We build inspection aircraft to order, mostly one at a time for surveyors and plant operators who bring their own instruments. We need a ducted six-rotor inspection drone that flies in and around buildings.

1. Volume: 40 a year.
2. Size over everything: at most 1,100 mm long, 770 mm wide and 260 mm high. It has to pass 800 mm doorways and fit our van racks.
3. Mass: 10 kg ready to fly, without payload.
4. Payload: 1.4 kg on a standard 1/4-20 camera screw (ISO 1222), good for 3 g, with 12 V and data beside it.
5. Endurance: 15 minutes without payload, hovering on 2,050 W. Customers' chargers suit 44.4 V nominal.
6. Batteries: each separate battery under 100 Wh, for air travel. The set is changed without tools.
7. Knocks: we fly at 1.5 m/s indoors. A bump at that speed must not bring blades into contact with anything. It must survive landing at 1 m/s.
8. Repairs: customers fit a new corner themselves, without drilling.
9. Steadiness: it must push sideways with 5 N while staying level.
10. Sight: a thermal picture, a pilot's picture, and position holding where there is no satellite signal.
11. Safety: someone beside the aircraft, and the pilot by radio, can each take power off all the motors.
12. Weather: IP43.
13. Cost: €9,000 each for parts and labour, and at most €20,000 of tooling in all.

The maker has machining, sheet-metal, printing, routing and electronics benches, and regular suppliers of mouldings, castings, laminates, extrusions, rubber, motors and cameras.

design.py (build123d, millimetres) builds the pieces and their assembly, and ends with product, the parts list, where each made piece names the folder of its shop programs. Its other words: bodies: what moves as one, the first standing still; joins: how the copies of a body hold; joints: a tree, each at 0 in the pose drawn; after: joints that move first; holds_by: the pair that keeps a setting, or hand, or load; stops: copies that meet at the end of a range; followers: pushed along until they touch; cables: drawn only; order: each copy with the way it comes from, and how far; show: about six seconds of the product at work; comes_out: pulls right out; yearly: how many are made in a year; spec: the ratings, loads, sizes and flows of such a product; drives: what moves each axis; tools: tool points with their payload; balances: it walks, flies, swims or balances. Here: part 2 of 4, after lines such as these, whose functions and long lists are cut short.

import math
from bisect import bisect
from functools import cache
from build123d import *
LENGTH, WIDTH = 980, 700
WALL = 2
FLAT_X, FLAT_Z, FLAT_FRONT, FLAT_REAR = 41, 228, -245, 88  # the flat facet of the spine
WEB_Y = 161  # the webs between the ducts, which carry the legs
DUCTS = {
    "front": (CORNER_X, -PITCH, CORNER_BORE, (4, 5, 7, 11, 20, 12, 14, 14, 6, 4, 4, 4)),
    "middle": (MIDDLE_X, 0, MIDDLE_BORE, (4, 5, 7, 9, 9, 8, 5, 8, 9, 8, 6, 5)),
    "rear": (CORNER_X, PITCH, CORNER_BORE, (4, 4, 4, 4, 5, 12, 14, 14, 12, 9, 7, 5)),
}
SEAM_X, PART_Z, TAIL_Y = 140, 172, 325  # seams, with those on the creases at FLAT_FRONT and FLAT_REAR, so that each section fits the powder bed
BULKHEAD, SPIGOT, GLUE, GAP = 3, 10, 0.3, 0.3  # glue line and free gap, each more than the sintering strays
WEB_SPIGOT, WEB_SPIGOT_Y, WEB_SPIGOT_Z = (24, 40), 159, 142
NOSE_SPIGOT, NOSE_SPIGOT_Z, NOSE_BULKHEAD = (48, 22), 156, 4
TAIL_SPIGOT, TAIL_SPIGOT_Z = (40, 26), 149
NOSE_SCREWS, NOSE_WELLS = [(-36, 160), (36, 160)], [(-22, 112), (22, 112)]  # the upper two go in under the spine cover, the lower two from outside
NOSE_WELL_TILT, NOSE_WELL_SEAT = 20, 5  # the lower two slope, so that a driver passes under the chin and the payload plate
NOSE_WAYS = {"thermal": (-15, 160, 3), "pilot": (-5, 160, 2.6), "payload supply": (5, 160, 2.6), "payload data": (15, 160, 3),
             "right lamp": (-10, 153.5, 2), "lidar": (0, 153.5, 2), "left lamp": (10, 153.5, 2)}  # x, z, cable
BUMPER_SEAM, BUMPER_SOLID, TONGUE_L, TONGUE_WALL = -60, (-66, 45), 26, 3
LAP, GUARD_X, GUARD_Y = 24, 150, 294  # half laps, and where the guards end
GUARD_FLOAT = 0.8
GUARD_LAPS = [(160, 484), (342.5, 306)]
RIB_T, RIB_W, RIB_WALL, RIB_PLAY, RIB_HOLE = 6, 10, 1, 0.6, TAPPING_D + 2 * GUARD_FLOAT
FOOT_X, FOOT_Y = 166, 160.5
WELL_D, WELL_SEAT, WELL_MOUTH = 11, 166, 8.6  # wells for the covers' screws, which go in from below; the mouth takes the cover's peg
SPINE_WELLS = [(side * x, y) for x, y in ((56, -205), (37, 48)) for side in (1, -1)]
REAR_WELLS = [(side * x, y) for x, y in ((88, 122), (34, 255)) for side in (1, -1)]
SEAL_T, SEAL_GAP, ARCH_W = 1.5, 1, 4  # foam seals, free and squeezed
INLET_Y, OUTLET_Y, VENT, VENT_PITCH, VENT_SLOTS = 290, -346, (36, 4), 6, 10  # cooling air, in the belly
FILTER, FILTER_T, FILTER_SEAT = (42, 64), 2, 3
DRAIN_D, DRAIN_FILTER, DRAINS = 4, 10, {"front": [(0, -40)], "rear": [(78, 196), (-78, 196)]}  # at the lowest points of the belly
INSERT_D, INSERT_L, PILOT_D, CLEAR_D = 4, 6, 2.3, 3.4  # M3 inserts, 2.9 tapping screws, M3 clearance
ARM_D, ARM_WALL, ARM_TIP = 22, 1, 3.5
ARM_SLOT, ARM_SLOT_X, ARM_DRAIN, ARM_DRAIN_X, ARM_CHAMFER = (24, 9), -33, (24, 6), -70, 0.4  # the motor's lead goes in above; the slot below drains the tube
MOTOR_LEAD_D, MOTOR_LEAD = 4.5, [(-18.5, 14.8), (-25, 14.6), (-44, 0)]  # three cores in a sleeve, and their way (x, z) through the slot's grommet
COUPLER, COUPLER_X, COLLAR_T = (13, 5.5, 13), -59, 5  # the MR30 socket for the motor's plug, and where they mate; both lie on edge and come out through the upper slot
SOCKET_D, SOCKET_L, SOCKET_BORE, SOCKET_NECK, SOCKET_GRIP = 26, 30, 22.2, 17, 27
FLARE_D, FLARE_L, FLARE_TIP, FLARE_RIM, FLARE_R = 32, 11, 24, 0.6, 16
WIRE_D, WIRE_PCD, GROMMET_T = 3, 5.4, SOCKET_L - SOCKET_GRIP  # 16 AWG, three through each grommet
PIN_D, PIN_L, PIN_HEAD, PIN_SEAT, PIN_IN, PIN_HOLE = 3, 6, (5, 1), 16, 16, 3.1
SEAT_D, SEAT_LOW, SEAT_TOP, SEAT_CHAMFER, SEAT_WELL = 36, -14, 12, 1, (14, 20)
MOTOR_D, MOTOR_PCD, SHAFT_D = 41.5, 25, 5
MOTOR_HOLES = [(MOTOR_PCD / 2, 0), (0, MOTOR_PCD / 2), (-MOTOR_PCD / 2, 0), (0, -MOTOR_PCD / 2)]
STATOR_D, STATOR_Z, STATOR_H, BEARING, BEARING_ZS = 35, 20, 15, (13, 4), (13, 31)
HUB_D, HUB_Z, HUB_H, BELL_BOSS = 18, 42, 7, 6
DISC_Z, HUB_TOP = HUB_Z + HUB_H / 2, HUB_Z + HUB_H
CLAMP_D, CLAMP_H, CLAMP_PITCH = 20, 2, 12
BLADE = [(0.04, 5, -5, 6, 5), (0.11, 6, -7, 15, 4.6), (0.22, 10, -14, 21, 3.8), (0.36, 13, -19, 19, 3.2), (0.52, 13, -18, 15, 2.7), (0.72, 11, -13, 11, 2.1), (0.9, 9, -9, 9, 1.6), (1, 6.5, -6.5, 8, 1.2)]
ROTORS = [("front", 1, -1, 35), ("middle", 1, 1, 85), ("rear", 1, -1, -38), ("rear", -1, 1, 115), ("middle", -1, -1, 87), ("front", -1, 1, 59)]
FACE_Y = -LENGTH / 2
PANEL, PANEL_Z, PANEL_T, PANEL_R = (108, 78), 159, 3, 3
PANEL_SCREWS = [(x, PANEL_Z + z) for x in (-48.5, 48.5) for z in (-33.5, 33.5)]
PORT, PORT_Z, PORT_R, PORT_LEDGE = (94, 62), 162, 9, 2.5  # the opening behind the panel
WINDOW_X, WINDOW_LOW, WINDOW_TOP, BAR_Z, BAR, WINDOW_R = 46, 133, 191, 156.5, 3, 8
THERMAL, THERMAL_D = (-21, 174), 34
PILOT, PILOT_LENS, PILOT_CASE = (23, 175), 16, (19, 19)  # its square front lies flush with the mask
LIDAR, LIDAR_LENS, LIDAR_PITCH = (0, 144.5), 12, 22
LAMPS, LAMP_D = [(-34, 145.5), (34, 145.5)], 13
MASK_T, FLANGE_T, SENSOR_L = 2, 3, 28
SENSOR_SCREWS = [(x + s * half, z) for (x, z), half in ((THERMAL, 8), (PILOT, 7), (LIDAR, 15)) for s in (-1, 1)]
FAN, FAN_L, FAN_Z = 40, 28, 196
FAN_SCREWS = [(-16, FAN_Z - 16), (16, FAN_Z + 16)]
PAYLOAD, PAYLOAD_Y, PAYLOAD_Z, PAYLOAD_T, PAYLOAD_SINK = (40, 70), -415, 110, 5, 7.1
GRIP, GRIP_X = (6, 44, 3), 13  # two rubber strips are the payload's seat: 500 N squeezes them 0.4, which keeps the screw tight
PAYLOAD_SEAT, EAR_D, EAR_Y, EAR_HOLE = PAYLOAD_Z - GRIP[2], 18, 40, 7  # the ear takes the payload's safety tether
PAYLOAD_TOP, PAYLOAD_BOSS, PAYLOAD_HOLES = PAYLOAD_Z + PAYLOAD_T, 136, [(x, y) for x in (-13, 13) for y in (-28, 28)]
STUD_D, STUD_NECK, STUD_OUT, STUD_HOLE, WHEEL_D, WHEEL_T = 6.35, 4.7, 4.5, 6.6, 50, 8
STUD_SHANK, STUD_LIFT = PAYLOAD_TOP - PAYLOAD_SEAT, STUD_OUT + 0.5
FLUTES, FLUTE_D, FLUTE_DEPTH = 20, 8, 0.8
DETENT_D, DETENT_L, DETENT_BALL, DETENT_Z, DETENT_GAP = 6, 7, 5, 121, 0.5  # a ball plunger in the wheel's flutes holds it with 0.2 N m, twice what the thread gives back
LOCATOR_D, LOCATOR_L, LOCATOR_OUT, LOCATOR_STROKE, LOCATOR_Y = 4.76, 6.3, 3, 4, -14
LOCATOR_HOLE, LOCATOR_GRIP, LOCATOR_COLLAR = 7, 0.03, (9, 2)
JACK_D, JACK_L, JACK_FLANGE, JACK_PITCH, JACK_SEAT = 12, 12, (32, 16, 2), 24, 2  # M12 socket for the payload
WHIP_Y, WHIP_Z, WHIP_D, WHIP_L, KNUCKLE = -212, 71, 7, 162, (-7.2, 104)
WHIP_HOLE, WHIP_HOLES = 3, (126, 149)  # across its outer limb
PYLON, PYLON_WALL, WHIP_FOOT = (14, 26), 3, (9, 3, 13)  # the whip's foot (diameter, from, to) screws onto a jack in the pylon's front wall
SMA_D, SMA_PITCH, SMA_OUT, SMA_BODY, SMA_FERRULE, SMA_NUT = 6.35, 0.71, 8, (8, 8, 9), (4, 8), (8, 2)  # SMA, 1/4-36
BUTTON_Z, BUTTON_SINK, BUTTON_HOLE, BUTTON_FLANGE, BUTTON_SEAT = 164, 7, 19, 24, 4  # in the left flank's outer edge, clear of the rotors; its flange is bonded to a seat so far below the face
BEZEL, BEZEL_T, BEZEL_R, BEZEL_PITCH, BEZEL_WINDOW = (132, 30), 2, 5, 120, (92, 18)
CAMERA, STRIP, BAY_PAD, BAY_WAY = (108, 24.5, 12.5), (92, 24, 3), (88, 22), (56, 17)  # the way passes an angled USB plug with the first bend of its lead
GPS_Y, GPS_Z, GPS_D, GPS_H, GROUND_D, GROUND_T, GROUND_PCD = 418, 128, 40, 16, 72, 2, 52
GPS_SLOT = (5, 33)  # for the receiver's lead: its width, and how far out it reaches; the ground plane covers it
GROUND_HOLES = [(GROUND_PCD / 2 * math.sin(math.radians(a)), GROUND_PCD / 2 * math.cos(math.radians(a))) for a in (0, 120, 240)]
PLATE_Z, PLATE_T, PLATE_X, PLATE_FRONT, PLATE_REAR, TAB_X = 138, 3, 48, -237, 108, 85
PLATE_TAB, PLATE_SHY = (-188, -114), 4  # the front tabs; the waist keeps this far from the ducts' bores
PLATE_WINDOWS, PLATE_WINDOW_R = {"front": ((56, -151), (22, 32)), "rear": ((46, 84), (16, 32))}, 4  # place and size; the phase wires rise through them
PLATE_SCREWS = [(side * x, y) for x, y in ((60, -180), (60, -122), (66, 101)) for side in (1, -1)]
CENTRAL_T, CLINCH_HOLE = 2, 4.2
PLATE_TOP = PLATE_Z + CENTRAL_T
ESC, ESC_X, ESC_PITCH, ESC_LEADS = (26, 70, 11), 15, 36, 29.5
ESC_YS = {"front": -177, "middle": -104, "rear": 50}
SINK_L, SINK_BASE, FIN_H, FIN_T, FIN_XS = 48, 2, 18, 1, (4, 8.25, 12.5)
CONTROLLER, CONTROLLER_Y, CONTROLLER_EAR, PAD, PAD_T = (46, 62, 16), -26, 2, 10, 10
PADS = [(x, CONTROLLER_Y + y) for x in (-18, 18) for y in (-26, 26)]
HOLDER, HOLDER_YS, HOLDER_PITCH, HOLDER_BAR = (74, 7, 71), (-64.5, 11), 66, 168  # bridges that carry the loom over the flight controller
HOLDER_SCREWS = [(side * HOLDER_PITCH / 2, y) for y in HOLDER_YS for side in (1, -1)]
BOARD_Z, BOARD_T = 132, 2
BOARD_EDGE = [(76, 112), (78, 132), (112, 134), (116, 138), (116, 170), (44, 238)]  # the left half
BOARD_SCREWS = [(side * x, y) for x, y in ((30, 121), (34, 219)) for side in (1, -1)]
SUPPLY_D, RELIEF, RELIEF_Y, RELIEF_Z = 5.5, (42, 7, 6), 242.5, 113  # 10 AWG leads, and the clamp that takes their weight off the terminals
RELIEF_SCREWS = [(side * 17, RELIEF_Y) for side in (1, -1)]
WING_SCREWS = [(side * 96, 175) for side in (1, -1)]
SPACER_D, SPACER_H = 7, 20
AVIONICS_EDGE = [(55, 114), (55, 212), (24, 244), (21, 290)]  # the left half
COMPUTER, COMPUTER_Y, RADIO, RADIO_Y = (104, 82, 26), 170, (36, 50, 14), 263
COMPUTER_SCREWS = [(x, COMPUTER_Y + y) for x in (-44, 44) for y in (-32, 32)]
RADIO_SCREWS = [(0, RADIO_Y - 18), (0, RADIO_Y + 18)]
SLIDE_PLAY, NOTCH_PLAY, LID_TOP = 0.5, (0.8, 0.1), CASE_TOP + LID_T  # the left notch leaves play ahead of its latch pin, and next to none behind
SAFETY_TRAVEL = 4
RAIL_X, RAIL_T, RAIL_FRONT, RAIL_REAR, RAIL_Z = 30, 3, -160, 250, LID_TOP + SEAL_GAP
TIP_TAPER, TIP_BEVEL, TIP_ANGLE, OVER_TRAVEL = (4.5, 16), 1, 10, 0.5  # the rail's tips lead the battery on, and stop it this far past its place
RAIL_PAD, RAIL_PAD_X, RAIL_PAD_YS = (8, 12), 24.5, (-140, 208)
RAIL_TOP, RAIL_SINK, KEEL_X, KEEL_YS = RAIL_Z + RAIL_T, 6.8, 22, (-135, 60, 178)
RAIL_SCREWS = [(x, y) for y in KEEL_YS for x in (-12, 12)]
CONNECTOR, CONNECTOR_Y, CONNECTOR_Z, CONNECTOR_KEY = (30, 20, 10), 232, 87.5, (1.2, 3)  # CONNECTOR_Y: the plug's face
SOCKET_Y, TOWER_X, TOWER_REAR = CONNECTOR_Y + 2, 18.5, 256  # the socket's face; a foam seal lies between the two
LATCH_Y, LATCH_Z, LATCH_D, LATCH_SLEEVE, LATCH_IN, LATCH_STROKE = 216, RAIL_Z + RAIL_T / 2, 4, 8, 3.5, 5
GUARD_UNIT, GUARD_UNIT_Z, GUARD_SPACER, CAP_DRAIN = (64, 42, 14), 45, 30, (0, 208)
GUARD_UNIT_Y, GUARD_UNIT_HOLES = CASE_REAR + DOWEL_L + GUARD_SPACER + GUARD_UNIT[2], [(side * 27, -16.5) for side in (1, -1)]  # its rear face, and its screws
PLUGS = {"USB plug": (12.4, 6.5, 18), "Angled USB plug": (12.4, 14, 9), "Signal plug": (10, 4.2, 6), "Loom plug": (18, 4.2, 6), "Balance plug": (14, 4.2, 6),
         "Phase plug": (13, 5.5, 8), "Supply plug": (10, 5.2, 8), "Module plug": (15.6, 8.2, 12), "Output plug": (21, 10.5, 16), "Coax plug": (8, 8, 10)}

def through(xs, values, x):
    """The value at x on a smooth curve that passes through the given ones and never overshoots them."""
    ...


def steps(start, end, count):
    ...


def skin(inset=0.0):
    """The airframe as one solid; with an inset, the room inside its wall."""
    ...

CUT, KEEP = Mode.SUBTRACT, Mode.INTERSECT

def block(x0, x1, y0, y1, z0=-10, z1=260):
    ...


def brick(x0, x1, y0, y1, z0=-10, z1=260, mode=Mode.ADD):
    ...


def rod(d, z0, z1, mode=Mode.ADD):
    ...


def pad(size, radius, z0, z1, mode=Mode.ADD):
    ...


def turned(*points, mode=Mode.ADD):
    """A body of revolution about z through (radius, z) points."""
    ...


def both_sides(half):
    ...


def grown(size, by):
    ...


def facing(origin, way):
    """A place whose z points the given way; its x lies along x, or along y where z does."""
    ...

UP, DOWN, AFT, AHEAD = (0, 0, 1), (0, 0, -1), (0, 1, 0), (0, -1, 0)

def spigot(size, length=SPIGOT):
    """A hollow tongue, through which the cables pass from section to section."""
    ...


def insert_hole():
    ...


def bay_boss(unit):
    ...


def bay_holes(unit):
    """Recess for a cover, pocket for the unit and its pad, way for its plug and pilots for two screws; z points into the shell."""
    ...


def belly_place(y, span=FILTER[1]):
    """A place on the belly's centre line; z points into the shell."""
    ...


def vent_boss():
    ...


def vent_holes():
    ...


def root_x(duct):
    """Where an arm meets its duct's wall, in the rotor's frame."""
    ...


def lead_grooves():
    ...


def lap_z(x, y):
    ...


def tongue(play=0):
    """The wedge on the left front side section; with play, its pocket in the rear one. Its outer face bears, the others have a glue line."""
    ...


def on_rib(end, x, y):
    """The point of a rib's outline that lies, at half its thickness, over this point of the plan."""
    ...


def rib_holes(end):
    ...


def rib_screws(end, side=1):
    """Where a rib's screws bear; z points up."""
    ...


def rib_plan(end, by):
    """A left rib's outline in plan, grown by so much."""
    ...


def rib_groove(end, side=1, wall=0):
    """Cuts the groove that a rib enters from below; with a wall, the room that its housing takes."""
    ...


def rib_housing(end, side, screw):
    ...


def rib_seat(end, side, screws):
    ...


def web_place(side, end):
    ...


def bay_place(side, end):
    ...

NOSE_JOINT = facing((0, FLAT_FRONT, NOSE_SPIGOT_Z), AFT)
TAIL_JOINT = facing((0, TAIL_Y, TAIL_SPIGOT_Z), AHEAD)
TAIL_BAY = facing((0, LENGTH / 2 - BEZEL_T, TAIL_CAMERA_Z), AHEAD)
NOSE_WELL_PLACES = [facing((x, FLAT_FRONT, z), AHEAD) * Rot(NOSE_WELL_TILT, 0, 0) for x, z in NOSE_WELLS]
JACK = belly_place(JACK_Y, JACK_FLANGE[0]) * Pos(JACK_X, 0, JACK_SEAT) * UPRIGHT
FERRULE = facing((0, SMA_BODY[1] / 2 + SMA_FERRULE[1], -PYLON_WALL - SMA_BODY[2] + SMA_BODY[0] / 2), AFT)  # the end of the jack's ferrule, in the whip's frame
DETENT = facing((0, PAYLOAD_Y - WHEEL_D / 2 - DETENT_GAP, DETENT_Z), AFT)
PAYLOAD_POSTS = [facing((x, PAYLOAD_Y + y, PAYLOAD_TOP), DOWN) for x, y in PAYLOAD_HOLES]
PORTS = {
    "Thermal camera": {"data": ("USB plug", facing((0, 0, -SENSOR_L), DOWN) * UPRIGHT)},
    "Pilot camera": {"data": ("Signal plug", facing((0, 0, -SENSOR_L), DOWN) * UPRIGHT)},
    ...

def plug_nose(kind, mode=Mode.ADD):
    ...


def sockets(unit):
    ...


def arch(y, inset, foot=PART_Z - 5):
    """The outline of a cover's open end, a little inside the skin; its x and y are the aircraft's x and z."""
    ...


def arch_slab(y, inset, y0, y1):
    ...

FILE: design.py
def cover(front, rear, closed_end, wells, lips, ribs):
    """A cover over the body, with a post for each screw, a lip that drops inside the duct walls, ribs, and a flange at each open end."""
    ducts = [(side * x, y, bore + 2 * WALL, y0, y1) for name, y0, y1 in lips for x, y, bore, _ in [DUCTS[name]] for side in (1, -1)]
    with BuildPart() as room:
        add(skin(WALL) & block(WALL - SEAM_X, SEAM_X - WALL, front - 1, rear - WALL if closed_end else rear + 1, PART_Z - 1, 260))
        for x, y, d, _, _ in ducts:
            with Locations((x, y)):
                rod(d + 4, PART_Z - 2, PART_Z + 3.5, CUT)
        with Locations(*wells):
            rod(WELL_D, 160, 250, CUT)
        for y, z in ribs:
            brick(-SEAM_X, SEAM_X, y - WALL / 2, y + WALL / 2, z, 260, CUT)
        for y in [front] if closed_end else [front, rear]:
            add(block(-SEAM_X, SEAM_X, y - BULKHEAD, y + BULKHEAD) - arch_slab(y, ARCH_W, y - BULKHEAD, y + BULKHEAD), mode=CUT)
    with BuildPart() as lid:
        add(skin() & block(GAP - SEAM_X, SEAM_X - GAP, front + GAP, rear - GAP, PART_Z + SEAL_GAP, 260))
        add(room.part, mode=CUT)
        for x, y, d, y0, y1 in ducts:
            ring = Solid.make_cylinder(d / 2 + 2, 4 + SEAL_GAP, Plane((x, y, PART_Z - 4))) - Solid.make_cylinder(d / 2 + 0.5, 6, Plane((x, y, PART_Z - 4)))
            add(ring & block(SPIGOT + 2 - SEAM_X, SEAM_X - SPIGOT - 2, y0, y1))
        with Locations(*wells):
            rod(8, PART_Z - 2, PART_Z + SEAL_GAP)
        with Locations(*[facing((x, y, PART_Z - 2), DOWN) for x, y in wells]):
            insert_hole()
    return lid.part


def make_spine_cover():
    with BuildPart() as lid:
        add(cover(FLAT_FRONT, FLAT_REAR, False, SPINE_WELLS, [("front", FLAT_FRONT + 6, -WEB_Y), ("middle", -WEB_Y, FLAT_REAR - 2)], [(y, 215) for y in (-98.5, -58.5)]))
        add(arch_slab(FLAT_FRONT, -1.6, FLAT_FRONT, FLAT_FRONT + SEAL_GAP), mode=CUT)  # rebates for the end seals
        add(arch_slab(FLAT_REAR, -1.6, FLAT_REAR + GAP - SEAL_GAP, FLAT_REAR), mode=CUT)
    return lid.part


def make_rear_cover():
    with BuildPart() as lid:
        add(cover(FLAT_REAR, TAIL_Y, True, REAR_WELLS, [("middle", FLAT_REAR + 2, WEB_Y), ("rear", WEB_Y, TAIL_Y - 12)], [(WEB_Y + 22, 203)]))
    return lid.part


def rim_outline(inset):
    with BuildSketch() as outline:
        with Locations((0, (FLAT_FRONT + TAIL_Y) / 2)):
            Rectangle(2 * (SEAM_X - inset), TAIL_Y - FLAT_FRONT - 2 * inset)
        for x, y, bore, _ in DUCTS.values():
            with Locations((x, y), (-x, y)):
                Circle(bore / 2 + inset, mode=CUT)
    return outline.sketch


def make_cover_gasket():
    """One loop on the rim of both bodies."""
    outer, inner = rim_outline(0.2), rim_outline(0.2 + WALL)
    with BuildPart() as gasket:
        with BuildSketch():
            add(outer)
            add(inner, mode=CUT)
        extrude(amount=SEAL_T)
    return gasket.part


def end_seal(y):
    with BuildPart() as seal:
        with BuildSketch():
            add(arch(y, 0, PART_Z + SEAL_T))
            add(arch(y, ARCH_W), mode=CUT)
        extrude(amount=SEAL_T, dir=UP)
    return seal.part


def make_front_seal():
    return end_seal(FLAT_FRONT)


def make_rear_seal():
    return end_seal(FLAT_REAR)


def guard_laps(end):
    """Cuts the lower halves of the two laps away from a nose or tail, and the seats for the guards' ribs."""
    x, y = GUARD_LAPS[0]
    for side in (1, -1):
        brick(side * (GUARD_X - GUARD_FLOAT), side * 200, end * 440, end * 500, 0, lap_z(x, end * y), CUT)
        rib_seat(end, side, slice(0, 2))


def make_nose_shell():
    face, fan = facing((0, FACE_Y, PORT_Z), AFT), facing((0, FLAT_FRONT, FAN_Z), AHEAD)
    screws = [facing((x, FLAT_FRONT, z), AFT) for x, z in NOSE_SCREWS]
    with BuildPart() as room:
        add(skin(WALL) & block(6 - GUARD_X, GUARD_X - 6, FACE_Y, FLAT_FRONT - BULKHEAD))
        brick(-60, 60, FACE_Y, FACE_Y + 10, mode=CUT)
        with Locations(fan):
            pad((FAN + 6, FAN + 6), 6, 0, FAN_L + 15, CUT)
        with Locations(*screws):
            rod(9, -10, 0, CUT)
        with Locations(*NOSE_WELL_PLACES):
            brick(-WELL_D / 2, WELL_D / 2, -20, 0, -4, 30, CUT)
            rod(WELL_D, 0, 30, CUT)
        for side in (1, -1):
            rib_housing(-1, side, 0)
        with Locations(belly_place(OUTLET_Y)):
            vent_boss()
        with Locations((0, PAYLOAD_Y)):
            pad(grown(PAYLOAD, 2), 7, PAYLOAD_Z, PAYLOAD_BOSS, CUT)
            rod(WHEEL_D + 8, PAYLOAD_Z, PAYLOAD_BOSS - 5, CUT)
        with Locations(JACK):
            pad(grown(JACK_FLANGE, 2.5), 6, -10, 10, CUT)
    with BuildPart() as nose:
        add(skin() & block(-GUARD_X - LAP, GUARD_X + LAP, FACE_Y - 5, FLAT_FRONT))
        add(room.part, mode=CUT)
        guard_laps(-1)
        with Locations(face):
            pad(PORT, PORT_R, -1, MASK_T + FLANGE_T + SEAL_GAP, CUT)
            pad(grown(PORT, -PORT_LEDGE), PORT_R - PORT_LEDGE, 0, 11, CUT)
        with Locations((0, PAYLOAD_Y)):  # lug for the ball plunger, and room for the thumb wheel and its lift
            brick(PAYLOAD_HOLES[0][0], PAYLOAD_HOLES[-1][0], -PAYLOAD[1] / 2, -WHEEL_D / 2, PAYLOAD_TOP + 0.5, PAYLOAD_BOSS - 1)
            rod(WHEEL_D + 2, PAYLOAD_Z, PAYLOAD_TOP + WHEEL_T + STUD_LIFT, CUT)
        with Locations(DETENT):
            rod(DETENT_D + GLUE, -DETENT_L, 1, CUT)
        with Locations(*PAYLOAD_POSTS):
            rod(9, PAYLOAD_TOP - PAYLOAD_BOSS + 1, 0)
        with Locations(*screws, *PAYLOAD_POSTS, *[facing((x, FACE_Y, z), AHEAD) for x, z in PANEL_SCREWS]):
            insert_hole()
        with Locations(*NOSE_WELL_PLACES):
            rod(CLEAR_D, -2, NOSE_WELL_SEAT, CUT)
            rod(7, NOSE_WELL_SEAT, 30, CUT)
        with Locations(NOSE_JOINT):
            pad(grown(NOSE_SPIGOT, ARCH_W + GAP), 9, -SEAL_GAP, 0, CUT)  # rebate for the spigot's gasket
            spigot(NOSE_SPIGOT, NOSE_BULKHEAD)
        with Locations(fan):
            pad((FAN + 0.6, FAN + 0.6), 3, -1, FAN_L, CUT)
            rod(FAN - 3, 0, FAN_L + 16, CUT)
        with Locations(*[facing((x, FLAT_FRONT - FAN_L, z), AHEAD) for x, z in FAN_SCREWS]):
            rod(PILOT_D, 0, 14, CUT)
        with Locations(belly_place(OUTLET_Y)):
            vent_holes()
        with Locations(JACK):
            pad(grown(JACK_FLANGE, 0.4), 4, -10, 0, CUT)
            rod(JACK_D + 2 * GAP, 0, JACK_L, CUT)
            with GridLocations(JACK_PITCH, 1, 2, 1):
                rod(PILOT_D, 0, 8.5, CUT)
    return nose.part


def make_tail_shell():
    with BuildPart() as room:
        add(skin(WALL) & block(6 - GUARD_X, GUARD_X - 6, TAIL_Y + BULKHEAD, LENGTH / 2))
        with Locations(TAIL_BAY):
            pad(grown(BEZEL, 3), BEZEL_R, -5, CAMERA[2] + SEAL_GAP + WALL, CUT)
        with Locations((0, GPS_Y, GPS_Z)):
            rod(GROUND_D + 5, -20, 10, CUT)
        for side in (1, -1):
            rib_housing(1, side, 0)
    with BuildPart() as tail:
        add(skin() & block(-GUARD_X - LAP, GUARD_X + LAP, TAIL_Y, LENGTH / 2 + 5))
        add(room.part, mode=CUT)
        guard_laps(1)
        with Locations(TAIL_JOINT):
            spigot(TAIL_SPIGOT)
        with Locations(TAIL_BAY):
            bay_holes(CAMERA)
        with Locations((0, GPS_Y, GPS_Z)):
            rod(GROUND_D + 0.5, -20, 0, CUT)
            rod(GPS_D + 2, 0, 11, CUT)
            with Locations((0, -GPS_SLOT[1] / 2)):
                pad(GPS_SLOT, 2, 0, 11, CUT)
            with Locations(*GROUND_HOLES):
                rod(PILOT_D, 0, 11, CUT)
    return tail.part


@cache
def side_section(end):
    """The left wedge between a corner duct and the middle duct, with its leg and its part of the middle duct's rail."""
    x, y = GUARD_LAPS[1]
    unit, seam = (CAMERA, BUMPER_SEAM - GLUE) if end < 0 else (STRIP, BUMPER_SEAM)
    with BuildPart() as room:
        add(skin(WALL) & block(SEAM_X + BULKHEAD, WIDTH, BUMPER_SOLID[end > 0], end * (GUARD_Y - 6)))
        with Locations(bay_place(1, end)):
            bay_boss(unit)
        rib_housing(end, 1, 3)
        with Locations((FOOT_X, end * FOOT_Y)):
            turned((0, 10), (5, 10), (11, 136), (0, 136))
    with BuildPart() as section:
        add(skin() & block(SEAM_X, WIDTH, seam, end * (GUARD_Y + LAP)))
        add(room.part, mode=CUT)
        brick(300, WIDTH, end * (GUARD_Y - GUARD_FLOAT), end * 400, 0, lap_z(x, end * y), CUT)
        if end < 0:
            add(tongue())
        else:
            add(tongue(GLUE), mode=CUT)
        rib_seat(end, 1, slice(2, 4))
        with Locations(web_place(1, end)):
            spigot(WEB_SPIGOT)
        with Locations(bay_place(1, end)):
            bay_holes(unit)
    return section.part


@cache
def guard(end):
    """A left corner guard; with its rib bonded in, it is screwed from below to two half laps and the shell beyond them, so that it can be changed."""
    (x0, y0), (x1, y1) = GUARD_LAPS
    with BuildPart() as band:
        add(skin() & block(GUARD_X, WIDTH, end * GUARD_Y, end * LENGTH))
        add(skin(WALL) & block(GUARD_X + LAP + 6, WIDTH, end * (GUARD_Y + LAP + 6), end * LENGTH), mode=CUT)
        brick(0, GUARD_X + LAP + GUARD_FLOAT, end * 440, end * 500, lap_z(x0, end * y0), 260, CUT)
        brick(300, WIDTH, 0, end * (GUARD_Y + LAP + GUARD_FLOAT), lap_z(x1, end * y1), 260, CUT)
        rib_groove(end)
        with Locations(*rib_screws(end)[1:3]):
            rod(RIB_HOLE, 0, 20, CUT)
    return band.part


def guard_rib(end):
    """One piece serves both sides: it is turned over for the right."""
    runs = [[on_rib(end, *tuple(edge @ t)[:2]) for t in steps(0, 1, 2 * math.ceil(edge.length / 150))] for edge in rib_plan(end, 0).edges()]
    spans = [run[k:k + 3] for run in runs for k in range(0, len(run) - 1, 2)]
    with BuildPart() as rib:
        with BuildSketch():
            with BuildLine():
                for a, middle, b in spans:
                    if math.dist(a, middle) + math.dist(middle, b) - math.dist(a, b) < 1e-6:
                        Line(a, b)
                    else:
                        ThreePointArc(a, middle, b)
            make_face()
            with Locations(*rib_holes(end)):
                Circle(RIB_HOLE / 2, mode=CUT)
        extrude(amount=RIB_T, dir=UP)
    return rib.part


def make_front_guard_rib():
    return guard_rib(-1)


def make_rear_guard_rib():
    return guard_rib(1)


def mirrored(left):
    with BuildPart() as right:
        add(left)
        mirror(about=Plane.YZ, mode=Mode.REPLACE)
    return right.part


def make_front_left_side():
    return side_section(-1)


def make_front_right_side():
    return mirrored(side_section(-1))


def make_rear_left_side():
    """It alone has the boss for the motor button."""
    with BuildPart() as section:
        add(side_section(1))
        with Locations(BUTTON):
            rod(BUTTON_FLANGE + 5, -BUTTON_SEAT, BUTTON_SINK - 2)
            rod(BUTTON_FLANGE + 2 * GAP, 0, BUTTON_SINK + 1, CUT)
            rod(BUTTON_HOLE + 2 * GLUE, -BUTTON_SEAT - 1, 1, CUT)
    return section.part


def make_rear_right_side():
    return mirrored(side_section(1))


def make_front_left_guard():
    return guard(-1)


def make_front_right_guard():
    return mirrored(guard(-1))


def make_rear_left_guard():
    return guard(1)


def make_rear_right_guard():
    return mirrored(guard(1))


# ==== Arms and rotors ====

def arm_end(duct):
    return root_x(duct) - SOCKET_GRIP


def arm(duct):
    with BuildPart() as tube:
        with BuildSketch(Plane.YZ.offset(arm_end(duct))):
            Circle(ARM_D / 2)
            Circle(ARM_D / 2 - ARM_WALL, mode=CUT)
        extrude(amount=-ARM_TIP - arm_end(duct))
        chamfer(tube.edges().filter_by(GeomType.CIRCLE).group_by(SortBy.RADIUS)[-1], ARM_CHAMFER)
        with BuildSketch():
            with Locations((ARM_SLOT_X, 0)):
                SlotOverall(*ARM_SLOT)
            with Locations((root_x(duct) - PIN_IN, 0)):
                Circle(PIN_HOLE / 2)
        extrude(amount=ARM_D, mode=CUT)
        with BuildSketch():
            with Locations((ARM_DRAIN_X, 0)):
                SlotOverall(*ARM_DRAIN)
        extrude(amount=-ARM_D, mode=CUT)
        with Locations(MOTOR_HOLES[2]):  # for a motor's screw
            Hole(CLEAR_D / 2)
    return tube.part


def make_corner_arm():
    return arm("front")


def make_middle_arm():
    return arm("middle")

def make_arm_socket():
    with BuildPart() as socket:
        with BuildSketch(Plane.XZ):
            with BuildLine():
                Polyline((FLARE_TIP / 2, FLARE_L), (SOCKET_BORE / 2 + 0.3, FLARE_L), (SOCKET_BORE / 2, FLARE_L - 0.3), (SOCKET_BORE / 2, -SOCKET_GRIP), (SOCKET_NECK / 2, -SOCKET_GRIP),
                         (SOCKET_NECK / 2, -SOCKET_L), (SOCKET_D / 2 - 0.5, -SOCKET_L), (SOCKET_D / 2, 0.5 - SOCKET_L), (SOCKET_D / 2, 0), (FLARE_D / 2, 0), (FLARE_D / 2, FLARE_RIM))
                RadiusArc((FLARE_D / 2, FLARE_RIM), (FLARE_TIP / 2, FLARE_L), FLARE_R)
            make_face()
        revolve(axis=Axis.Z)
        with Locations(facing((0, 0, -PIN_IN), (1, 0, 0))):
            rod(PIN_HOLE, 0, SOCKET_D, CUT)
    return socket.part


def make_arm_grommet():
    """It lies in the socket's neck and grips each wire in a hole of its own, which keeps rain from running along them into the body."""
    with BuildPart() as grommet:
        with BuildSketch():
            Circle(SOCKET_NECK / 2 - 0.1)
            with PolarLocations(WIRE_PCD / 2, 3):
                Circle(WIRE_D / 2 - 0.1, mode=CUT)
        extrude(amount=GROMMET_T)
    return grommet.part


def make_slot_grommet():
    """It shuts an arm's upper slot and holds the motor's lead off the metal."""
    (x0, z0), (x1, z1) = MOTOR_LEAD[1:]
    along = facing((0, 0, 0), (-1, 0, 0))
    with BuildPart() as grommet:
        with BuildSketch():
            with Locations((ARM_SLOT_X, 0)):
                SlotOverall(*grown(ARM_SLOT, 2))
        extrude(amount=ARM_D)
        with Locations(along):
            rod(ARM_D + 2, 0, 60, KEEP)
            rod(ARM_D, 0, 60, CUT)
        with BuildSketch(Plane.XY.offset(ARM_D / 2 - 3)):
            with Locations((ARM_SLOT_X, 0)):
                SlotOverall(*grown(ARM_SLOT, 0.15))
        extrude(amount=3.1)
        with Locations(Plane((x0, 0, z0), z_dir=(x1 - x0, 0, z1 - z0))):
            rod(MOTOR_LEAD_D - 0.2, -5, 20, CUT)
    return grommet.part


def make_connector_collar():
    """Foam round the motor's plug: it keeps plug and socket from rattling in the tube, and is narrow enough to pass the slot with them."""
    with BuildPart() as collar:
        with BuildSketch():
            Circle(ARM_D / 2 - ARM_WALL + 0.4)
            Rectangle(ARM_D, ARM_SLOT[1] - 0.4, mode=KEEP)
            RectangleRounded(*grown(PLUGS["Phase plug"], -0.25), 1, mode=CUT)
        extrude(amount=COLLAR_T)
    return collar.part


def make_arm_pin():
    with BuildPart() as pin:
        turned((0, -PIN_L), (PIN_D / 2 - 0.4, -PIN_L), (PIN_D / 2, 0.7 - PIN_L), (PIN_D / 2, 0), (PIN_HEAD[0] / 2, 0), (PIN_HEAD[0] / 2, PIN_HEAD[1]), (0, PIN_HEAD[1]))
    return pin.part


def make_motor_seat():
    with BuildPart() as seat:
        rod(SEAT_D, SEAT_LOW, SEAT_TOP)
        chamfer(seat.edges().filter_by(GeomType.CIRCLE).sort_by(Axis.Z)[0], SEAT_CHAMFER)
        rod(SEAT_WELL[0], SEAT_TOP - SEAT_WELL[1], SEAT_TOP, CUT)  # clears the shaft's clip and saves weight
        with Locations(facing((-ARM_TIP, 0, 0), (-1, 0, 0))):
            rod(SOCKET_BORE, 0, SEAT_D, CUT)
        with Locations(*MOTOR_HOLES):
            Hole(CLEAR_D / 2)
    return seat.part


def make_motor_base():
    top = BEARING_ZS[1] + BEARING[1]
    with BuildPart() as base:
        turned((BEARING[0] / 2, SEAT_TOP), (SEAT_D / 2, SEAT_TOP), (MOTOR_D / 2 - 0.5, 16), (MOTOR_D / 2 - 0.5, 17.5), (8, 17.5), (8, top), (BEARING[0] / 2, top), (BEARING[0] / 2, BEARING_ZS[1]),
               (5, BEARING_ZS[1]), (5, BEARING_ZS[0] + BEARING[1]), (BEARING[0] / 2, BEARING_ZS[0] + BEARING[1]))
        with Locations(*MOTOR_HOLES):
            rod(3, SEAT_TOP, 18, CUT)
        with PolarLocations(13, 4, 45):
            pad((6, 9), 2.5, SEAT_TOP, 18, CUT)
    return base.part


def make_motor_stator():
    with BuildPart() as stator:
        with BuildSketch(Plane.XY.offset(STATOR_Z)):
            Circle(STATOR_D / 2)
            Circle(STATOR_D / 2 - 1.2, mode=CUT)
            with PolarLocations(STATOR_D / 2, 12, 15):
                Rectangle(4, 1.8, mode=CUT)
            Circle(9.8)
            with PolarLocations(13, 12):
                Rectangle(7.5, 3)
            Circle(8, mode=CUT)
        extrude(amount=STATOR_H)
        with PolarLocations(13.2, 12):  # coils
            pad((5.4, 5), 1.5, STATOR_Z - 1.5, STATOR_Z + STATOR_H + 1.5)
    return stator.part


def make_motor_bearing():
    with BuildPart() as bearing:
        rod(BEARING[0], 0, BEARING[1])
        rod(SHAFT_D + 0.04, 0, BEARING[1], CUT)
    return bearing.part


def make_magnet_ring():
    with BuildPart() as ring:
        with BuildSketch(Plane.XY.offset(STATOR_Z - 2)):
            Circle(MOTOR_D / 2)
            Circle(MOTOR_D / 2 - 1.2, mode=CUT)
            with PolarLocations(STATOR_D / 2 + 1.35, 14):
                Rectangle(2, 6.4)
        extrude(amount=STATOR_H + 2)
    return ring.part


def bell(stud):
    """The vented bell with its shaft and clip; it carries a stud, or two tapped holes and a pilot."""
    rim, r = STATOR_Z + STATOR_H, MOTOR_D / 2
    with BuildPart() as cap:
        turned((0, BEARING_ZS[0] - 3), (SHAFT_D / 2, BEARING_ZS[0] - 3), (SHAFT_D / 2, BEARING_ZS[0] - 0.8), (3.6, BEARING_ZS[0] - 0.8), (3.6, BEARING_ZS[0] - 0.1), (SHAFT_D / 2, BEARING_ZS[0] - 0.1),
               (SHAFT_D / 2, rim + 0.1), (3.6, rim + 0.1), (3.6, HUB_Z - BELL_BOSS), (HUB_D / 2, HUB_Z - BELL_BOSS), (HUB_D / 2 + 1, rim + 3), (15, rim + 3), (r - 3, rim + 2), (r - 2.5, rim),
               (r, rim), (r, rim + 1.5), (16, rim + 5), (HUB_D / 2 + 1, rim + 5.5), (HUB_D / 2, HUB_Z), (SHAFT_D / 2, HUB_Z),
               (SHAFT_D / 2, HUB_TOP + (9 if stud else 1.5)), (0, HUB_TOP + (9 if stud else 1.5)))
        with PolarLocations(14, 6, 30):
            pad((6, 8), 2.5, rim + 1, HUB_Z, CUT)
        if not stud:
            with Locations((-CLAMP_PITCH / 2, 0), (CLAMP_PITCH / 2, 0)):
                rod(3, HUB_Z - BELL_BOSS, HUB_Z, CUT)
    return cap.part


def propeller(diameter, turn, screws):
    shares, *sizes = zip(*BLADE)
    sections = []
    for share in steps(shares[0], 1, 13):
        lead, trail, angle, thick = (through(shares, size, share) for size in sizes)
        foil = [((lead + trail) / 2 + (lead - trail) / 2 * math.cos(a), thick / 2 * math.sin(a) * (1 + 0.3 * math.cos(a))) for a in steps(math.pi, 3 * math.pi, 12)[:-1]]
        c, s = math.cos(math.radians(angle)), math.sin(math.radians(angle))
        points = [Vector(share * diameter / 2, turn * (u * c - v * s), DISC_Z + u * s + v * c) for u, v in foil]
        sections.append(Wire([Edge.make_spline(points, periodic=True, parameters=list(range(13)))]))
    blade = Solid.make_loft(sections)
    with BuildPart() as prop:
        rod(HUB_D, HUB_Z, HUB_TOP)
        with PolarLocations(0, 2):
            add(blade)
        rod(SHAFT_D + 0.1, HUB_Z, HUB_TOP, CUT)
        if screws:
            with Locations((-CLAMP_PITCH / 2, 0), (CLAMP_PITCH / 2, 0)):
                rod(3.2, HUB_Z, HUB_TOP, CUT)
    return prop.part


def make_propeller_clamp():
    with BuildPart() as clamp:
        rod(CLAMP_D, 0, CLAMP_H)
        Hole(SHAFT_D / 2 + 0.1)
        with Locations((-CLAMP_PITCH / 2, 0), (CLAMP_PITCH / 2, 0)):
            Hole(CLEAR_D / 2)
    return clamp.part


# ==== Nose and bays. Flat pieces lie on z = 0; those of the nose have the aircraft's x and z as x and y. ====

@cache
def panel_windows():
    """The round window of the thermal camera, and the windows above and below the bar."""
    ring = THERMAL_D / 2 + BAR
    with BuildSketch() as windows:
        with Locations((0, (WINDOW_LOW + WINDOW_TOP) / 2)):
            RectangleRounded(2 * WINDOW_X, WINDOW_TOP - WINDOW_LOW, WINDOW_R)
        with Locations(THERMAL):
            Circle(ring, mode=CUT)
        with Locations((THERMAL[0], THERMAL[1] - 6)):
            Rectangle(WINDOW_X, WINDOW_X, align=(Align.MAX, Align.MIN), mode=CUT)
        with Locations((THERMAL[0], BAR_Z)):
            Rectangle(2 * WINDOW_X, BAR, align=(Align.MIN, Align.CENTER), mode=CUT)
    with BuildSketch() as rounded:
        for face in windows.faces():
            add(Face(face.outer_wire().offset_2d(-1.7).offset_2d(1.7)))
        with Locations(THERMAL):
            Circle(THERMAL_D / 2 - 0.5)
    return rounded.sketch


def make_nose_panel():
    windows = panel_windows()
    with BuildPart() as panel:
        with BuildSketch():
            with Locations((0, PANEL_Z)):
                RectangleRounded(*PANEL, PANEL_R)
            add(windows, mode=CUT)
            with Locations(*PANEL_SCREWS):
                Circle(CLEAR_D / 2, mode=CUT)
        extrude(amount=PANEL_T)
    return panel.part


LENSES = [(THERMAL, THERMAL_D - 3), *[((LIDAR[0] + s * LIDAR_PITCH / 2, LIDAR[1]), LIDAR_LENS) for s in (-1, 1)], *[(p, LAMP_D) for p in LAMPS]]


def make_nose_mask():
    """A rubber face behind the panel; its holes grip the lens barrels and the pilot's camera, and keep the rain out."""
    with BuildPart() as mask:
        with BuildSketch():
            with Locations((0, PORT_Z)):
                RectangleRounded(*grown(PORT, -0.4), PORT_R)
            for place, d in LENSES:
                with Locations(place):
                    Circle(d / 2 - 0.3, mode=CUT)
            with Locations(PILOT):
                RectangleRounded(*grown(PILOT_CASE, -0.3), 1.7, mode=CUT)
        extrude(amount=MASK_T)
    return mask.part


def make_nose_gasket():
    with BuildPart() as gasket:
        with BuildSketch():
            with Locations((0, PORT_Z)):
                RectangleRounded(*grown(PORT, -0.25), PORT_R)
                RectangleRounded(*grown(PORT, -PORT_LEDGE), PORT_R - PORT_LEDGE, mode=CUT)
        extrude(amount=SEAL_T)
    return gasket.part


def make_spigot_gasket():
    with BuildPart() as gasket:
        with BuildSketch():
            RectangleRounded(*grown(NOSE_SPIGOT, ARCH_W), 9)
            RectangleRounded(*NOSE_SPIGOT, 5, mode=CUT)
        extrude(amount=SEAL_T)
    return gasket.part


def make_nose_grommet():
    """It is laid round the nose's cables by its slits once their plugs are through, and pushed into the spigot from the body. It keeps the fan's air from coming back."""
    with BuildPart() as grommet:
        with BuildSketch():
            with Locations((0, NOSE_SPIGOT_Z)):
                RectangleRounded(*grown(NOSE_SPIGOT, -2.2), 3)
            for x, z, d in NOSE_WAYS.values():
                with Locations((x, z)):
                    Circle(d / 2 + 0.05, mode=CUT)
                    Rectangle(0.6, 10, align=(Align.CENTER, Align.MIN if z > NOSE_SPIGOT_Z else Align.MAX), mode=CUT)
        extrude(amount=GROMMET_T)
    return grommet.part


def make_sensor_bracket():
    """A tub whose flange is clamped between the gasket on the nose's ledge and the mask; z = 0 is the nose's face."""
    with BuildPart() as tub:
        with Locations((0, PORT_Z)):
            pad(grown(PORT, -0.4), PORT_R, -MASK_T - FLANGE_T, -MASK_T)
            pad(grown(PORT, -PORT_LEDGE - 0.3), PORT_R - PORT_LEDGE, -SENSOR_L - WALL, -MASK_T)
            pad(grown(PORT, -PORT_LEDGE - 1.9), 5, -SENSOR_L, 0, CUT)
        with Locations(*SENSOR_SCREWS):
            Hole(1.2)
        for at, unit in ((THERMAL, "Thermal camera"), (PILOT, "Pilot camera"), (LIDAR, "Lidar")):  # ways for the plugs
            kind, place = PORTS[unit]["data"]
            with Locations(Pos(*at) * place):
                pad(grown(PLUGS[kind], 1), 2, -1, WALL + 1, CUT)
        with Locations(*LAMPS):
            Hole(4)
    return tub.part


def sensor(name, size, lenses, screws_at):
    """A camera or rangefinder: a case with a socket and two tapped holes behind, and barrels (x, diameter) up to the face."""
    with BuildPart() as unit:
        pad(size, 2, -SENSOR_L, size[2] - SENSOR_L)
        for x, d in lenses:
            with Locations((x, 0)):
                rod(min(d, size[1]), size[2] - SENSOR_L, -MASK_T + 0.1)
                rod(d, -MASK_T + 0.1, 0)
                rod(d - 3, -0.6, 0, CUT)
        with Locations((-screws_at, 0), (screws_at, 0)):
            rod(2, -SENSOR_L, 5 - SENSOR_L, CUT)
        sockets(name)
    return unit.part


def make_lamp():
    with BuildPart() as lamp:
        rod(LAMP_D, -SENSOR_L, 0)
        turned((0, 0), (5, 0), (2, -3), (0, -3), mode=CUT)
    return lamp.part


def bay_cover(window):
    with BuildPart() as plate:
        with BuildSketch():
            RectangleRounded(*BEZEL, BEZEL_R)
            with GridLocations(BEZEL_PITCH, 1, 2, 1):
                Circle(1.6, mode=CUT)
            if window:
                RectangleRounded(*BEZEL_WINDOW, 4, mode=CUT)
        extrude(amount=BEZEL_T)
    return plate.part


def make_camera_bezel():
    return bay_cover(True)


def make_antenna_cover():
    return bay_cover(False)


def make_bay_pad():
    """It presses a camera or antenna against its cover, and seals round the plug's way."""
    with BuildPart() as foam:
        with BuildSketch():
            RectangleRounded(*BAY_PAD, 3)
            RectangleRounded(*BAY_WAY, 4, mode=CUT)
        extrude(amount=SEAL_T)
    return foam.part


def make_odometry_camera():
    with BuildPart() as camera:
        pad(CAMERA, 3, 0, CAMERA[2])
        with GridLocations(64, 1, 2, 1):
            turned((0, 0.3), (4, 0.6), (6, 1.5), (7, 0), (0, 0), mode=CUT)
        sockets("Odometry camera")
    return camera.part


def make_ground_plane():
    with BuildPart() as plate:
        with BuildSketch():
            Circle(GROUND_D / 2)
            with Locations(*GROUND_HOLES):
                Circle(1.6, mode=CUT)
        extrude(amount=GROUND_T)
    return plate.part


def make_satellite_receiver():
    with BuildPart() as puck:
        rod(GPS_D, 0, GPS_H)
        fillet(puck.edges().filter_by(GeomType.CIRCLE).sort_by(Axis.Z)[-1], 2)
    return puck.part


def make_payload_plate():
    """Its underside carries the rubber strips; the heads of its screws lie 0.2 deep in it."""
    with BuildPart() as plate:
        with BuildSketch() as outline:
            RectangleRounded(*PAYLOAD, 5)
            SlotCenterPoint((0, EAR_Y / 2), (0, EAR_Y), EAR_D)
            fillet([v for v in outline.vertices() if abs(v.Y - PAYLOAD[1] / 2) < 0.1 and abs(v.X) < EAR_D / 2 + 0.1], 3)
            Circle(STUD_HOLE / 2, mode=CUT)
            with Locations((0, EAR_Y)):
                Circle(EAR_HOLE / 2, mode=CUT)
            with Locations((0, LOCATOR_Y)):
                Circle(LOCATOR_HOLE / 2, mode=CUT)
        extrude(amount=PAYLOAD_T)
        with Locations(*[facing((x, y, 0), DOWN) for x, y in PAYLOAD_HOLES]):
            CounterSinkHole(CLEAR_D / 2, PAYLOAD_SINK / 2, counter_sink_angle=90)
    return plate.part


def make_camera_screw():
    """The payload lifts it until its thread starts; the wheel stands out on both sides of the plate for finger and thumb."""
    tip, lead_in = -STUD_SHANK - STUD_OUT, 1.2
    with BuildPart() as wheel:
        turned((0, tip), (STUD_D / 2 - 0.7, tip), (STUD_D / 2, tip + 0.7), (STUD_D / 2, -PAYLOAD_T), (STUD_NECK / 2, 0.7 - PAYLOAD_T), (STUD_NECK / 2, -3), (STUD_D / 2, -2.5), (STUD_D / 2, 0),
               (WHEEL_D / 2, 0), (WHEEL_D / 2, WHEEL_T - lead_in), (WHEEL_D / 2 - lead_in, WHEEL_T), (0, WHEEL_T))
        with PolarLocations(WHEEL_D / 2 - FLUTE_DEPTH + FLUTE_D / 2, FLUTES):
            rod(FLUTE_D, 0, WHEEL_T, CUT)
    return wheel.part


def make_grip_strip():
    with BuildPart() as strip:
        with BuildSketch():
            RectangleRounded(*GRIP[:2], 1.5)
        extrude(amount=GRIP[2])
    return strip.part


def make_detent_sleeve():
    """Its mouth lies on z = 0."""
    with BuildPart() as sleeve:
        rod(DETENT_D, -DETENT_L, 0)
        rod(DETENT_BALL + 0.06, 0.5 - DETENT_L, 0, CUT)
    return sleeve.part


def make_detent_ball():
    """At the bottom of a flute it stands 0.3 short of its full reach, so that its spring presses."""
    with BuildPart() as ball:
        with Locations((0, 0, DETENT_GAP + FLUTE_DEPTH - DETENT_BALL / 2)):
            Sphere(DETENT_BALL / 2)
    return ball.part


def make_locator_sleeve():
    """Its collar bears on the plate's underside, z = 0, and stays above the rubber's face."""
    collar, high = LOCATOR_COLLAR
    with BuildPart() as sleeve:
        rod(LOCATOR_HOLE + LOCATOR_GRIP, 0, PAYLOAD_T - 0.2)
        chamfer(sleeve.edges().filter_by(GeomType.CIRCLE).sort_by(Axis.Z)[-1], 0.3)
        rod(collar, -high, 0)
        rod(LOCATOR_D + 0.06, -high, LOCATOR_L + LOCATOR_STROKE - LOCATOR_OUT - GRIP[2], CUT)
    return sleeve.part


def make_locating_pin():
    with BuildPart() as pin:
        rod(LOCATOR_D, 0, LOCATOR_L)
        chamfer(pin.edges().filter_by(GeomType.CIRCLE).sort_by(Axis.Z)[0], 0.6)
    return pin.part


def make_whip_jack():
    """A right-angle SMA bulkhead jack along z; z = 0 is the pylon's face, and its lead leaves along y."""
    with BuildPart() as jack:
        pad(SMA_BODY, 0.5, -PYLON_WALL - SMA_BODY[2], -PYLON_WALL)
        rod(SMA_D, -PYLON_WALL, SMA_OUT)
        rod(4.6, SMA_OUT - 2, SMA_OUT, CUT)
        with Locations(FERRULE):
            rod(SMA_FERRULE[0], -SMA_FERRULE[1], 0)
    return jack.part


def make_video_antenna():
    """The fixed limb of a jointed whip along z, with an SMA plug for a foot and the lug, pin and thumb screw of its knuckle; y is up."""
    drop, at = KNUCKLE
    with BuildPart() as whip:
        rod(*WHIP_FOOT)
        rod(WHIP_D, WHIP_FOOT[2], at + WHIP_D / 2)
        rod(SMA_D, 0, SMA_OUT, CUT)
        brick(0, WHIP_D / 2 - 0.5, drop, 0, at - 3, at + 3)
        with Locations(facing((0, drop, at), (1, 0, 0))):
            rod(WHIP_D, 0, WHIP_D / 2 - 0.5)
            rod(3, -WHIP_D / 2, 0)
        with Locations(Plane((0, 0, at), z_dir=(0.9, 0.3, 0.35))):
            rod(3, 0, 7)
            rod(6, 6, 15)
    return whip.part


def make_antenna_tip():
    """The outer limb, which folds back under the other to make room for a long payload."""
    drop, at = KNUCKLE
    with BuildPart() as tip:
        with Locations((0, drop)):
            rod(WHIP_D, at + WHIP_D / 2 + 1.5, WHIP_L)
        brick(0.5 - WHIP_D / 2, 0, drop - 1.5, drop + 1.5, at, at + WHIP_D)
        with Locations(facing((0, drop, at), (1, 0, 0))):
            rod(WHIP_D, 0.5 - WHIP_D / 2, 0)
            rod(3.05, -WHIP_D, 0, CUT)
        with Locations(*[facing((0, drop, z), (1, 0, 0)) for z in WHIP_HOLES]):
            rod(WHIP_HOLE, -WHIP_D, WHIP_D, CUT)
    return tip.part


def make_fan():
    with BuildPart() as fan:
        pad((FAN, FAN), 3.5, 0, FAN_L)
        rod(FAN - 3, 0, FAN_L, CUT)
        rod(18, 1, FAN_L)
        with PolarLocations(0, 2, 45):
            brick(-19, 19, -1, 1, 0, 2)
        with PolarLocations(0, 7):
            with Locations(Location((12.5, 0, FAN_L / 2 + 1), (30, 0, 0))):
                Box(9, 1, 14)
        with GridLocations(32, 32, 2, 2):
            Hole(CLEAR_D / 2)
    return fan.part


def make_vent_filter():
    """Open-cell foam: it passes the cooling air and stops spray and grit."""
    with BuildPart() as foam:
        with BuildSketch():
            RectangleRounded(*FILTER, 4)
        extrude(amount=FILTER_T)
    return foam.part


def make_drain_filter():
    with BuildPart() as foam:
        with BuildSketch():
            Circle(DRAIN_FILTER / 2)
        extrude(amount=FILTER_T)
    return foam.part


def make_enable_switch():
    with BuildPart() as switch:
        turned((0, -24), (BUTTON_HOLE / 2, -24), (BUTTON_HOLE / 2, 0), (12, 0), (11, 1.2), (5.6, 1.2), (5.6, -6), (0, -6))
    return switch.part


def thin_nut(thread, flats, high):
    with BuildPart() as nut:
        with BuildSketch():
            RegularPolygon(flats / 2, 6, major_radius=False)
            Circle(thread / 2, mode=CUT)
        extrude(amount=high)
    return nut.part


def make_payload_jack():
    """A flange socket, screwed on from outside; z points into the shell."""
    with BuildPart() as jack:
        pad(JACK_FLANGE, 3.6, -JACK_FLANGE[2], 0)
        rod(JACK_D, -JACK_L, JACK_L)
        rod(JACK_D - 3.5, -JACK_L, -4, CUT)
        brick(-0.7, 0.7, JACK_D / 2 - 2.8, JACK_D / 2 - 1, 1 - JACK_L, -4)
        with GridLocations(JACK_PITCH, 1, 2, 1):
            Hole(1.6)
    return jack.part


# ==== Inside the body ====

@cache
def central_outline():
    x, y, bore, _ = DUCTS["middle"]
    with BuildSketch() as outline:
        Polygon(*both_sides([(PLATE_X, PLATE_FRONT), (PLATE_X, PLATE_TAB[0]), (TAB_X, PLATE_TAB[0]), (TAB_X, PLATE_TAB[1]), (PLATE_X, PLATE_TAB[1]), (PLATE_X, 0), (TAB_X, 0), (TAB_X, PLATE_REAR)]), align=None)
        with Locations((x, y), (-x, y)):
            Circle(bore / 2 + PLATE_SHY, mode=CUT)
        fillet([v for v in outline.vertices() if v.Y < PLATE_TAB[1] + 1], 2.5)
    return outline.sketch


ESC_SCREWS = [(side * ESC_X, ESC_YS[duct] + y) for duct, side, _, _ in ROTORS for y in (-ESC_PITCH / 2, ESC_PITCH / 2)]
PLATE_WELLS = SPINE_WELLS[2:]


def make_central_plate():
    outline = central_outline()
    with BuildPart() as plate:
        with BuildSketch():
            add(outline)
            for (x, y), size in PLATE_WINDOWS.values():
                with Locations((x, y), (-x, y)):
                    RectangleRounded(*size, PLATE_WINDOW_R, mode=CUT)
            with Locations(*PLATE_WELLS):
                Circle(WELL_D / 2 + 0.5, mode=CUT)
            with Locations((0, sum(PLATE_TAB) / 2)):
                Circle(9.5, mode=CUT)
            with Locations(*PLATE_SCREWS, *HOLDER_SCREWS):
                Circle(CLEAR_D / 2, mode=CUT)
            with Locations(*ESC_SCREWS, *PADS):
                Circle(CLINCH_HOLE / 2, mode=CUT)
        extrude(amount=CENTRAL_T)
    return plate.part


def edging(window):
    """A rubber channel round a window of the central plate, which keeps the phase wires off the metal."""
    size = PLATE_WINDOWS[window][1]
    with BuildPart() as channel:
        for by, z0, z1, mode in ((1.5, -1, 0, Mode.ADD), (0.1, 0, CENTRAL_T, Mode.ADD), (1.5, CENTRAL_T, CENTRAL_T + 1, Mode.ADD), (-1, -1, CENTRAL_T + 1, CUT)):
            pad(grown(size, by), PLATE_WINDOW_R + by, z0, z1, mode)
    return channel.part


def sink_section():
    """(x, z) round the heat sink's profile; the middle gap takes the heads of its screws."""
    fins = [corner for x in FIN_XS[::-1] for corner in ((x + FIN_T / 2, SINK_BASE), (x + FIN_T / 2, SINK_BASE + FIN_H), (x - FIN_T / 2, SINK_BASE + FIN_H), (x - FIN_T / 2, SINK_BASE))]
    return both_sides([(ESC[0] / 2, 0), *fins[1:]])


def make_heat_sink():
    """Two screws from above clamp a speed controller, with thermal paste on both faces, between it and the central plate."""
    with BuildPart() as sink:
        with BuildSketch(Plane.XZ):
            Polygon(*sink_section(), align=None)
        extrude(amount=SINK_L / 2, both=True)
        with GridLocations(1, ESC_PITCH, 1, 2):
            Hole(CLEAR_D / 2)
    return sink.part


def make_avionics_plate():
    with BuildPart() as plate:
        with BuildSketch() as outline:
            Polygon(*both_sides(AVIONICS_EDGE), align=None)
            fillet(outline.vertices(), 5)
            with Locations((0, COMPUTER_Y)):
                RectangleRounded(64, 48, 6, mode=CUT)
            with Locations(*BOARD_SCREWS, *COMPUTER_SCREWS, *RADIO_SCREWS):
                Circle(CLEAR_D / 2, mode=CUT)
        extrude(amount=PLATE_T)
    return plate.part


def make_main_board():
    with BuildPart() as board:
        with BuildSketch():
            Polygon(*both_sides(BOARD_EDGE), align=None)
            with Locations(*BOARD_SCREWS, *WING_SCREWS):
                Circle(1.6, mode=CUT)
        extrude(amount=BOARD_T)
    return board.part


def make_spacer():
    with BuildPart() as spacer:
        rod(SPACER_D, 0, SPACER_H)
        chamfer(spacer.edges().filter_by(GeomType.CIRCLE), 0.3)
        Hole(CLEAR_D / 2)
    return spacer.part


def make_cable_clamp():
    with BuildPart() as clamp:
        pad(RELIEF, 2, 0, RELIEF[2])
        lead_grooves()
        with Locations(*[(x, 0) for x, _ in RELIEF_SCREWS]):
            Hole(CLEAR_D / 2)
    return clamp.part


def make_loom_holder():
    """A bridge with a yoke on it; the cables are laid in through the gap at the top."""
    width, depth, high = HOLDER
    bar = HOLDER_BAR - PLATE_TOP
    with BuildPart() as holder:
        with BuildSketch(Plane.XZ):
            Rectangle(width, high, align=(Align.CENTER, Align.MIN))
            RectangleRounded(2 * HOLDER_PITCH - width, 2 * bar, 4, mode=CUT)
            with Locations((0, bar + 4)):
                RectangleRounded(width - 10, high - bar - 7, 3, align=(Align.CENTER, Align.MIN), mode=CUT)
                Rectangle(14, high, align=(Align.CENTER, Align.MIN), mode=CUT)
        extrude(amount=depth / 2, both=True)
        with GridLocations(HOLDER_PITCH, 1, 2, 1):
            rod(PILOT_D, 0, 12, CUT)
    return holder.part


def make_isolator_pad():
    """A gel mount with a stud below and a tapped hole above. Four give 3.6 N/mm: 39 Hz under the flight controller, which gets a tenth of the rotors' shaking."""
    with BuildPart() as mount:
        turned((0, -4), (1.5, -4), (1.5, 0), (PAD / 2, 0), (PAD / 2, 1.5), (PAD / 2 - 1.5, PAD_T / 2), (PAD / 2, PAD_T - 1.5), (PAD / 2, PAD_T), (1.5, PAD_T), (1.5, PAD_T - 4.8), (0, PAD_T - 4.8))
    return mount.part


def make_speed_controller():
    with BuildPart() as unit:
        pad(ESC, 2, 0, ESC[2])
        with GridLocations(1, ESC_PITCH, 1, 2):
            Hole(CLEAR_D / 2)
        sockets("Speed controller")
    return unit.part


def make_flight_controller():
    with BuildPart() as unit:
        pad(CONTROLLER, 2, 0, CONTROLLER[2])
        with Locations(*[(x, y - CONTROLLER_Y) for x, y in PADS]):
            pad((11, 11), 2, CONTROLLER_EAR, CONTROLLER[2], CUT)
            Hole(CLEAR_D / 2)
        sockets("Flight controller")
    return unit.part


def plug(kind):
    with BuildPart() as grip:
        if kind == "Coax plug":
            rod(PLUGS[kind][0], 0, PLUGS[kind][2])
        else:
            pad(PLUGS[kind], 1, 0, PLUGS[kind][2])
        plug_nose(kind)
    return grip.part


def make_protection_unit():
    """It joins each left module in series with its right neighbour, and the three pairs in parallel."""
    with BuildPart() as unit:
        pad(GUARD_UNIT, 2, 0, GUARD_UNIT[2])
        with Locations(*GUARD_UNIT_HOLES):
            Hole(CLEAR_D / 2)
        sockets("Protection unit")
    return unit.part


def cased(name, size, screws=(), fins=0):
    """A bought unit in a case, with its sockets, tapped holes below and cooling grooves above."""
    with BuildPart() as unit:
        pad(size, 2, 0, size[2])
        if fins:
            with GridLocations(4, 1, fins, 1):
                brick(-1, 1, -size[1] / 4, size[1] / 4, size[2] * 0.75, size[2], CUT)
        for place in screws:
            with Locations(place):
                rod(3, 0, 6.5, CUT)
        sockets(name)
    return unit.part

# ==== Battery ====

def make_battery_rail():
    """Its two tips reach past the power plug. Tapered and bevelled, they find the lid's slot, push the latch pins back, and stop the battery."""
    fork, floor, bevel = CONNECTOR_Y - CONNECTOR[1] - 3, RAIL_X - LATCH_IN - NOTCH_PLAY[0], TIP_BEVEL / math.tan(math.radians(TIP_ANGLE))
    front, rear = LATCH_Y - LATCH_D / 2 - NOTCH_PLAY[0], LATCH_Y + LATCH_D / 2 + NOTCH_PLAY[1]
    with BuildPart() as rail:
        with BuildSketch():
            notch = [(RAIL_X, front), (floor, front), (floor, rear), (RAIL_X, rear)]
            tip = [(RAIL_X, RAIL_REAR - TIP_TAPER[1]), (RAIL_X - TIP_TAPER[0], RAIL_REAR), (TOWER_X + 2, RAIL_REAR), (TOWER_X + 1, RAIL_REAR - 6), (TOWER_X + 1, fork)]
            Polygon(*both_sides([(RAIL_X - 3, RAIL_FRONT), (RAIL_X, RAIL_FRONT + 3), *notch, *tip]), align=None)
            with Locations((-floor, rear)):
                Rectangle(RAIL_X - floor, SAFETY_TRAVEL, align=(Align.MAX, Align.MIN), mode=CUT)
            for a, b in zip(KEEL_YS, KEEL_YS[1:]):
                with Locations((0, (a + b) / 2)):
                    SlotOverall(b - a - 36, 28, rotation=90, mode=CUT)
        extrude(amount=RAIL_T)
        with BuildSketch(Plane.YZ):
            Polygon((RAIL_REAR - bevel, 0), (RAIL_REAR, 0), (RAIL_REAR, TIP_BEVEL), align=None)
            Polygon((RAIL_REAR - bevel, RAIL_T), (RAIL_REAR, RAIL_T - TIP_BEVEL), (RAIL_REAR, RAIL_T), align=None)
        extrude(amount=RAIL_X, both=True, mode=CUT)
        with Locations(*[facing((x, y, 0), DOWN) for x, y in RAIL_SCREWS]):
            CounterSinkHole(CLEAR_D / 2, RAIL_SINK / 2, counter_sink_angle=90)
    return rail.part


def make_rail_pad():
    """Firm foam with a slip film. Squeezed by a third at the end of the battery's travel, four press its lips down on the rail with about 45 N."""
    with BuildPart() as foam:
        with BuildSketch():
            RectangleRounded(*RAIL_PAD, 2)
        extrude(amount=SEAL_T)
    return foam.part
